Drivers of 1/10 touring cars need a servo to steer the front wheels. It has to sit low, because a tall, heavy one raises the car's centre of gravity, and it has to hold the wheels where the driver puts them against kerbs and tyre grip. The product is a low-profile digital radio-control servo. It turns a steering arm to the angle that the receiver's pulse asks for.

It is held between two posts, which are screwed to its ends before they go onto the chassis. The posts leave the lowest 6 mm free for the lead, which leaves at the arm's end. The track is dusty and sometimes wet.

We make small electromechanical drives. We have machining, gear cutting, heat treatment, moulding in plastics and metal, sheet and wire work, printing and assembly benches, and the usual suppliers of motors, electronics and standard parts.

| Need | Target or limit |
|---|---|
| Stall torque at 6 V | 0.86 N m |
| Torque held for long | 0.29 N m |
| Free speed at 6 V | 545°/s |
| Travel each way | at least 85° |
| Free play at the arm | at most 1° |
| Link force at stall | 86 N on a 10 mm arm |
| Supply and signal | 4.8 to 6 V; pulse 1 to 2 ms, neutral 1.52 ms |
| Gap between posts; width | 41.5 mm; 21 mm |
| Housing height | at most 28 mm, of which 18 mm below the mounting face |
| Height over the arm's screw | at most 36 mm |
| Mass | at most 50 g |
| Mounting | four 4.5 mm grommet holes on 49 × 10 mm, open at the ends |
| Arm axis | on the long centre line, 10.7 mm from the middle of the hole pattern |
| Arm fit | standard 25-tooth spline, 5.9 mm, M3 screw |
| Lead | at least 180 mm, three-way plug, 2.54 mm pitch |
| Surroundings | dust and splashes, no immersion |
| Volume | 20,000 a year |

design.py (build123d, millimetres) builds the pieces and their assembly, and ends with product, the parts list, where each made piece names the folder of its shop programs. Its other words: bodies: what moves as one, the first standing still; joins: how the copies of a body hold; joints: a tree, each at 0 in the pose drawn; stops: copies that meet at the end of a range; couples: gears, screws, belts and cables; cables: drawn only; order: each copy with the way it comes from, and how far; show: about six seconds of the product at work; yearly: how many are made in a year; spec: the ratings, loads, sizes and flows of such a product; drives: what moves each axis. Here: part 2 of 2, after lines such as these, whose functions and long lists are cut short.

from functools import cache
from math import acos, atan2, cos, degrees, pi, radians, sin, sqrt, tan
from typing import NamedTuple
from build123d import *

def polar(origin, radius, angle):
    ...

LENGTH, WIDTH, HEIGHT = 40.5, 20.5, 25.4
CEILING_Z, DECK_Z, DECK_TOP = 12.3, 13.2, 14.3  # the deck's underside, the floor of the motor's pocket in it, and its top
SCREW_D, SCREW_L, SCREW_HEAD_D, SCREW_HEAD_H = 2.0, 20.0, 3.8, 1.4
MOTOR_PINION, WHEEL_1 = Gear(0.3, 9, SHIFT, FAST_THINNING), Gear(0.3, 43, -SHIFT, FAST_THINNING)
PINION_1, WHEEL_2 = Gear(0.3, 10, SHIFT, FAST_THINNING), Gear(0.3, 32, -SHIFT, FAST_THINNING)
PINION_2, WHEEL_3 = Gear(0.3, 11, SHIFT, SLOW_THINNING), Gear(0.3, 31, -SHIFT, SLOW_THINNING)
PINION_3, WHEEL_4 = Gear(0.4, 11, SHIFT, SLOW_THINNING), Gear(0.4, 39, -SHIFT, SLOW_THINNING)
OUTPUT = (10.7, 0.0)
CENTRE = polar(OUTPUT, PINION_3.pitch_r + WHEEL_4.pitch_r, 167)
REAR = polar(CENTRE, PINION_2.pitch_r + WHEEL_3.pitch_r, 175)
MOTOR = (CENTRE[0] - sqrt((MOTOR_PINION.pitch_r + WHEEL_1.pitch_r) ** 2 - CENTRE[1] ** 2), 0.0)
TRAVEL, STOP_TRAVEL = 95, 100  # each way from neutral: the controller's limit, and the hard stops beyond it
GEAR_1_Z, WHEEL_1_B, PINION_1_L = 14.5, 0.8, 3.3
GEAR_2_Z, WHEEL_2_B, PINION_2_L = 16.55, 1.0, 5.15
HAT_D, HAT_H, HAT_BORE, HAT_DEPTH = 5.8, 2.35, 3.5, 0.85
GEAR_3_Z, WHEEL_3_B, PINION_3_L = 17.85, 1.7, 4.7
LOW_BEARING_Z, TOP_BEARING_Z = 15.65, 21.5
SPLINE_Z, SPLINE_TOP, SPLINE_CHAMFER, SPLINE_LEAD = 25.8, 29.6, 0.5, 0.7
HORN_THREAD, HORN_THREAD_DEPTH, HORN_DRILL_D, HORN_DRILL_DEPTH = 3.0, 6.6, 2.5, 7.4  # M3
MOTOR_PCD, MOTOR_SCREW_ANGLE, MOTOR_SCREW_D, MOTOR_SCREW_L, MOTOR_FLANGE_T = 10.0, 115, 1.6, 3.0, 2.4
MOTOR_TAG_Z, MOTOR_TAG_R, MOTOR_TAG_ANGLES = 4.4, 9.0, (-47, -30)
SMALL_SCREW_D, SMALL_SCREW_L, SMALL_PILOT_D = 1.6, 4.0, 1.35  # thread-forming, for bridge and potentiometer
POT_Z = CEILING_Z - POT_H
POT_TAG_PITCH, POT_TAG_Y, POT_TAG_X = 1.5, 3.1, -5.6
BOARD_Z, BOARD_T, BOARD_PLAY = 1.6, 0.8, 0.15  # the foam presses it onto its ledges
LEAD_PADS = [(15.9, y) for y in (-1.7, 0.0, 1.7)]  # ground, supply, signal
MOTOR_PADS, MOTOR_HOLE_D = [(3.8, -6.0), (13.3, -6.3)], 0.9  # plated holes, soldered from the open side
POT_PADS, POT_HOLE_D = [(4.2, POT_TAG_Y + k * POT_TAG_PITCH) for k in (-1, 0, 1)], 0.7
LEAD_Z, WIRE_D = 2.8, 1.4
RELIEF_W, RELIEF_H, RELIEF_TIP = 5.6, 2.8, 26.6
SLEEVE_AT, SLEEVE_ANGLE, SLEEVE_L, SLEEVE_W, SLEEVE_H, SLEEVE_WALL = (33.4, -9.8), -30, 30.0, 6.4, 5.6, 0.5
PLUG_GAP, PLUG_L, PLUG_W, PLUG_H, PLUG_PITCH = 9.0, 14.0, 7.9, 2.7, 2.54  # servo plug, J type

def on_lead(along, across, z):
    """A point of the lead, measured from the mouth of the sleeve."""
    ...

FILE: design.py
def lead_wire(k, finish):
    """k: -1 ground, 0 supply, 1 signal."""
    way = [*polar((0, 0), 1, SLEEVE_ANGLE), 0]
    return {"d": WIRE_D, "finish": finish, "through": [
        ["case", [*LEAD_PADS[k + 1], BOARD_Z + BOARD_T + 0.5], [1, 0, 0]],
        ["case", [LENGTH / 2, k * WIRE_D, LEAD_Z], [1, 0, 0]],
        ["case", [RELIEF_TIP, k * WIRE_D, LEAD_Z], [1, 0, 0]],
        ["case", on_lead(0, k * WIRE_D, SLEEVE_H / 2), [*polar((0, 0), 1, SLEEVE_ANGLE - 25), 0]],
        ["case", on_lead(6, k * WIRE_D - 0.4, SLEEVE_H / 2), way],
        ["case", on_lead(SLEEVE_L, k * WIRE_D, SLEEVE_H / 2), way],
        ["case", on_lead(SLEEVE_L + PLUG_GAP, k * PLUG_PITCH, PLUG_H / 2), way],
        ["case", on_lead(SLEEVE_L + PLUG_GAP + 3.5, k * PLUG_PITCH, PLUG_H / 2), way]]}


def motor_wire(k, finish):
    """From its tag in a service loop over the transistors, about 25 long, and down through the board."""
    (x, y), side, back, z = MOTOR_PADS[k], -7.3, -0.7, (4.6, 5.6)[k]
    east, north, west, south = [1, 0, 0], [0, 1, 0], [-1, 0, 0], [0, -1, 0]
    loop = ([(4.0, side, east), (8.0, side, east), (11.3, -4.0, north), (8.0, back, west), (6.6, back, west), (x, -3.5, south)],
            [(5.1, side + 0.5, east), (7.8, -4.1, north), (7.8, -3.4, north), (10.5, back, east), (x, -3.3, south)])[k]
    return {"d": 0.8, "finish": finish, "through": [
        ["case", [*polar(MOTOR, MOTOR_TAG_R, MOTOR_TAG_ANGLES[k]), MOTOR_TAG_Z], [1, -0.3 - 0.8 * k, 0.7 * k]],
        *[["case", [px, py, z], way] for px, py, way in loop],
        ["case", [x, y, BOARD_Z + BOARD_T - 0.3], [0, 0, -1]]]}


def pot_wire(k, finish):
    """Up from its tag, across the bay beside the motor and back in a service loop, 24 to 30 long, and down through the board."""
    (x, y), lane, turn, high, low = POT_PADS[k], 4.7 - 0.8 * k, -4.0, 11.2, 6.4
    radius = (high - low) / 2
    return {"d": 0.6, "finish": finish, "through": [
        ["case", [OUTPUT[0] + POT_TAG_X - 0.4, y, POT_Z + 0.4], [0, 0, 1]],
        ["case", [lane, y - 2.6, high], [0, -1, 0]],
        ["case", [lane, turn, high], [0, -1, 0]],
        ["case", [lane, turn - radius, low + radius], [0, 0, -1]],
        ["case", [lane, turn, low], [0, 1, 0]],
        ["case", [lane, y - 2.8, low], [0, 1, 0]],
        ["case", [x, y, BOARD_Z + BOARD_T - 0.3], [0, 0, -1]]]}


def upright(name, moves, at, z, **more):
    return {"name": name, "type": "hinge", "on": "case", "moves": moves, "at": [*at, z], "axis": [0, 0, 1], **more}


def mesh(follows, drive, pinion_form, wheel_form, between):
    return {"follows": follows, "drive": drive, "ratio": -wheel_form.teeth / pinion_form.teeth, "between": between}


def put(copies, way=1, travel=15, **more):
    return {"put": copies, "from": [0, 0, way], "travel": travel, **more}


def group(name, first, second, way=1):
    return {"group": name, "steps": [{"put": first}, put(second, way, 8)]}


def male(d, pitch, length):
    return [{"male": True, "d": d, "pitch": pitch, "from": [0, 0, 0], "to": [0, 0, -length]}]


CASE = {"material": "PBT-GF30", "finish": "black plastic"}  # it doesn't swell with damp; the tools are corrected until the seats hold 0.02
BRASS = {"material": "brass C360", "finish": "brass"}
STEEL = {"material": "case-hardening steel 16MnCr5", "finish": "steel"}  # case of 60 HRC; the output gear has 52 HRC throughout
PIN_STEEL = {"material": "bearing steel 100Cr6", "finish": "steel"}
MOTOR_NAME = "coreless DC motor 16 x 12, shaft 1.5 with flat, 6 V, 2.3 A and 9.0 mN m at stall, 14200 rpm"
POT_NAME = "servo potentiometer 5k linear over 220 deg, 10 mm, 3 mm shaft with split blade"
BEARING_NAME = "ball bearing MR106-2RS, 6 x 10 x 3, greased, with lip seals"
SMALL_SCREW = {"bought": "thread-forming pan head screw for plastics 1.6 x 4, cross recess", "material": "steel", "finish": "zinc steel", "threads": male(SMALL_SCREW_D, -0.64, SMALL_SCREW_L)}
GREASE = "synthetic lithium grease with PTFE, NLGI 2, 0.03 g on bore and teeth"

product = {
    "name": "Low-profile digital RC servo",
    "yearly": 20000,
    "pieces": {
        "Top case": {"folder": "top_case", **CASE},
        "Middle case": {"folder": "middle_case", **CASE},
        "Bottom cover": {"folder": "bottom_cover", **CASE},
        "Bridge": {"folder": "bridge", **CASE},
        "Label": {"folder": "label", "material": "PET", "finish": "#0a0a0c plastic"},
        "Strain relief": {"folder": "strain_relief", "material": "TPE", "finish": "black rubber"},
        "Output gear": {"folder": "output_gear", "material": "stainless steel 420", "finish": "stainless steel",
                        "threads": [{"male": False, "d": HORN_THREAD, "pitch": 0.5, "from": [0, 0, SPLINE_TOP], "to": [0, 0, SPLINE_TOP - HORN_THREAD_DEPTH]}]},
        "Motor pinion": {"folder": "motor_pinion", **BRASS},
        "First wheel": {"folder": "first_wheel", **BRASS},
        "Second wheel": {"folder": "second_wheel", **STEEL},
        "Third wheel": {"folder": "third_wheel", **STEEL},
        "First pinion": {"folder": "first_pinion", **STEEL},
        "Second pinion": {"folder": "second_pinion", **STEEL},
        "Third pinion": {"folder": "third_pinion", **STEEL},
        "Centre pin": {"folder": "centre_pin", **PIN_STEEL},
        "Rear pin": {"folder": "rear_pin", **PIN_STEEL},
        "Pin bush": {"folder": "pin_bush", **BRASS},
        "Rear bush": {"folder": "rear_bush", **BRASS},
        "Deck bush": {"folder": "deck_bush", **BRASS},
        "Control board": {"folder": "control_board", "material": "FR4", "finish": "green plastic"},
        "Foam pad": {"folder": "foam_pad", "material": "foam", "finish": "dark grey foam"},
        "Motor stator": {"bought": MOTOR_NAME, "material": "steel, nickel plated", "finish": "nickel", "grams": 12.8,
                         "threads": [{"male": False, "d": MOTOR_SCREW_D, "pitch": 0.35, "from": [*at, 0], "to": [*at, -MOTOR_FLANGE_T]}
                                     for at in (polar((0, 0), MOTOR_PCD / 2, MOTOR_SCREW_ANGLE + a) for a in (0, 180))]},
        "Motor rotor": {"bought": MOTOR_NAME, "material": "copper winding on a steel shaft", "finish": "copper", "grams": 2.0},
        "Potentiometer body": {"bought": POT_NAME, "material": "PBT", "finish": "dark green plastic", "grams": 1.0},
        "Potentiometer shaft": {"bought": POT_NAME, "material": "brass", "finish": "brass", "grams": 0.8},
        "Bearing inner ring": {"bought": BEARING_NAME, "material": "bearing steel", "finish": "steel", "grams": 0.32},
        "Bearing outer ring": {"bought": BEARING_NAME, "material": "bearing steel", "finish": "steel", "grams": 0.38},
        "Case screw": {"bought": "thread-forming pan head screw for plastics 2 x 20, cross recess", "material": "steel", "finish": "blackened steel", "threads": male(SCREW_D, -0.8, SCREW_L)},
        "Potentiometer screw": SMALL_SCREW,
        "Bridge screw": SMALL_SCREW,
        "Motor screw": {"bought": "ISO7045 M1.6x3"},  # with a patch of thread locker
        "Horn screw": {"bought": "ISO7380 M3x6", "finish": "blackened steel"},
        "Insulating film": {"bought": "polyester insulating tape 6 x 0.1", "material": "PET", "finish": "clear", "grams": 0.01},
        "Lead sleeve": {"bought": "heat-shrink sleeve 9.5, shrunk", "material": "polyolefin", "finish": "black rubber", "grams": 0.4},
        "Plug": {"bought": "servo plug, J type, 3 crimp sockets at 2.54, 6 V 3 A", "material": "PA6", "finish": "black plastic", "grams": 0.6},
    },
    "bodies": {
        "case": ["Middle case-1"],
        "output": ["Output gear-1", "Horn screw-1", "Potentiometer shaft-1", "Bearing outer ring-1", "Bearing inner ring-2"],
        "third gear": ["Third pinion-1", "Third wheel-1"],
        "second gear": ["Second pinion-1", "Second wheel-1"],
        "first gear": ["First pinion-1", "First wheel-1"],
        "rotor": ["Motor rotor-1", "Motor pinion-1"],
    },
    "joins": [
        ["First wheel-1", "First pinion-1", "press"],
        ["Second wheel-1", "Second pinion-1", "press"],
        ["Third wheel-1", "Third pinion-1", "press"],
        ["Motor pinion-1", "Motor rotor-1", "press"],
        ["Rear pin-1", "Bridge-1", "press"],
        ["Centre pin-1", "Deck bush-1", "press"],
        ["Pin bush-1", "Top case-1", "press"],
        ["Rear bush-1", "Top case-1", "press"],
        ["Deck bush-1", "Middle case-1", "press"],
        ["Bearing outer ring-1", "Output gear-1", "press"],
        ["Bearing outer ring-2", "Top case-1", "press"],
        # Label, foam and film are self-adhesive
        ["Label-1", "Top case-1", "glue"],
        ["Foam pad-1", "Potentiometer body-1", "glue"],
        ["Insulating film-1", "Motor stator-1", "glue"],
    ],
    "joints": [
        upright("output", "output", OUTPUT, TOP_BEARING_Z, range=[-TRAVEL, TRAVEL]),
        upright("third gear", "third gear", CENTRE, GEAR_3_Z + PINION_3_L / 2),
        upright("second gear", "second gear", REAR, GEAR_2_Z + HAT_H),
        upright("first gear", "first gear", CENTRE, GEAR_1_Z + PINION_1_L / 2),
        upright("rotor", "rotor", MOTOR, DECK_Z),
    ],
    "stops": [{"joint": "output", "at": at, "between": ["Output gear-1", "Middle case-1"]} for at in (-STOP_TRAVEL, STOP_TRAVEL)],
    "couples": [
        mesh("third gear", "output", PINION_3, WHEEL_4, ["Third pinion-1", "Output gear-1"]),
        mesh("second gear", "third gear", PINION_2, WHEEL_3, ["Second pinion-1", "Third wheel-1"]),
        mesh("first gear", "second gear", PINION_1, WHEEL_2, ["First pinion-1", "Second wheel-1"]),
        mesh("rotor", "first gear", MOTOR_PINION, WHEEL_1, ["Motor pinion-1", "First wheel-1"]),
    ],
    # At stall lead and bridge leave the motor 2.2 A: 8.6 mN m x 152.8 x 0.68 = 0.89 N m at a friction of 0.17, and 1.0 N m freshly greased. A third of 0.86 is for good.
    # With the greased train it runs at 13900 rpm: 545 deg/s at the output, or 0.11 s for 60 deg.
    "drives": [{"joint": "output", "by": ["Motor stator-1", "Motor rotor-1"], "rated": 0.29, "peak": 0.86, "speed": 545, "brake": False}],
    # Rails: VBAT, 4.8 to 6 V from the receiver, 2.2 A at stall, by the red and black wires to J1; +3V3 from U2, 15 mA, for U1 and the potentiometer.
    # Motor: H-bridge Q1 to Q4 (5 A), which drives it, lets it coast or shorts it to slow it, by two wires from J2. Potentiometer: U1's ADC, by three wires from J3.
    # Command pulse: white wire to J1, through R1 to U1. There is no holding brake and no stop button: the drive stops with its supply.
    # The lead is 200 long; its spare length lies folded in the sleeve, which is shrunk onto it. The fold is left out
    "cables": [
        lead_wire(-1, "black plastic"), lead_wire(0, "#b3202a plastic"), lead_wire(1, "#e6dfc4 plastic"),
        motor_wire(0, "red plastic"), motor_wire(1, "blue plastic"),
        pot_wire(0, "green plastic"), pot_wire(1, "yellow plastic"), pot_wire(2, "red plastic"),
    ],
    "order": [
        {"put": ["Middle case-1"]},
        group("centre pin", ["Deck bush-1"], ["Centre pin-1"]),
        put(["@centre pin"], 1, 6),
        # Potentiometer and motor come with their wires soldered to their tags
        put(["Potentiometer body-1", "Potentiometer shaft-1"], -1, 22),
        put(["Potentiometer screw-1", "Potentiometer screw-2"], -1),
        {"group": "motor", "steps": [{"put": ["Motor stator-1", "Motor rotor-1"]}, put(["Motor pinion-1"], 1, 4), {"put": ["Insulating film-1"], "from": [1, 0.25, 0], "travel": 5}]},
        put(["@motor"], -1, 16),
        put(["Motor screw-1", "Motor screw-2"]),
        group("first gear", ["First wheel-1"], ["First pinion-1"]),
        put(["@first gear"], grease=GREASE),
        group("bridge", ["Bridge-1"], ["Rear pin-1"]),
        put(["@bridge"]),
        put(["Bridge screw-1", "Bridge screw-2"]),
        group("second gear", ["Second wheel-1"], ["Second pinion-1"]),
        put(["@second gear"], grease=GREASE),
        group("output gear", ["Output gear-1"], ["Bearing inner ring-1", "Bearing outer ring-1"], -1),
        put(["@output gear"], grease=GREASE),
        group("third gear", ["Third wheel-1"], ["Third pinion-1"], -1),
        put(["@third gear"], grease=GREASE),
        {"group": "top case", "steps": [{"put": ["Top case-1"]}, put(["Pin bush-1", "Rear bush-1"], -1), put(["Bearing inner ring-2", "Bearing outer ring-2"], -1)]},
        put(["@top case"], 1, 20),
        put(["Foam pad-1"], -1),
        # The five wires are threaded and soldered while the board is held 15 outside the case; their loops fold in as it goes home
        put(["Control board-1"], -1),
        # Relief, sleeve and plug come on the lead, which is soldered to the board before it is laid in
        put(["Strain relief-1"], -1),
        put(["Lead sleeve-1", "Plug-1"]),
        put(["Bottom cover-1"], -1),
        put([f"Case screw-{n}" for n in range(1, 5)], -1, 24),
        put(["Label-1"], 1, 5),
        put(["Horn screw-1"], 1, 8),
    ],
    "show": [
        {"move": {"output": 60}, "seconds": 1},
        {"move": {"output": -60}, "seconds": 1.4},
        {"move": {"output": 90}, "seconds": 1.3},
        {"move": {"output": -90}, "seconds": 1.4},
        {"move": {"output": 0}, "seconds": 0.9},
    ],
    "spec": {"grams": 45, "volts": 6, "watts": 13.5,
             "loads": [{"joint": "output", "newton_metres": 0.86},
                       {"on": "Output gear-1", "newtons": 86, "way": [0, 1, 0], "at": [*OUTPUT, (SPLINE_Z + SPLINE_TOP) / 2]}]},  # the stall torque on a 10 mm horn
}
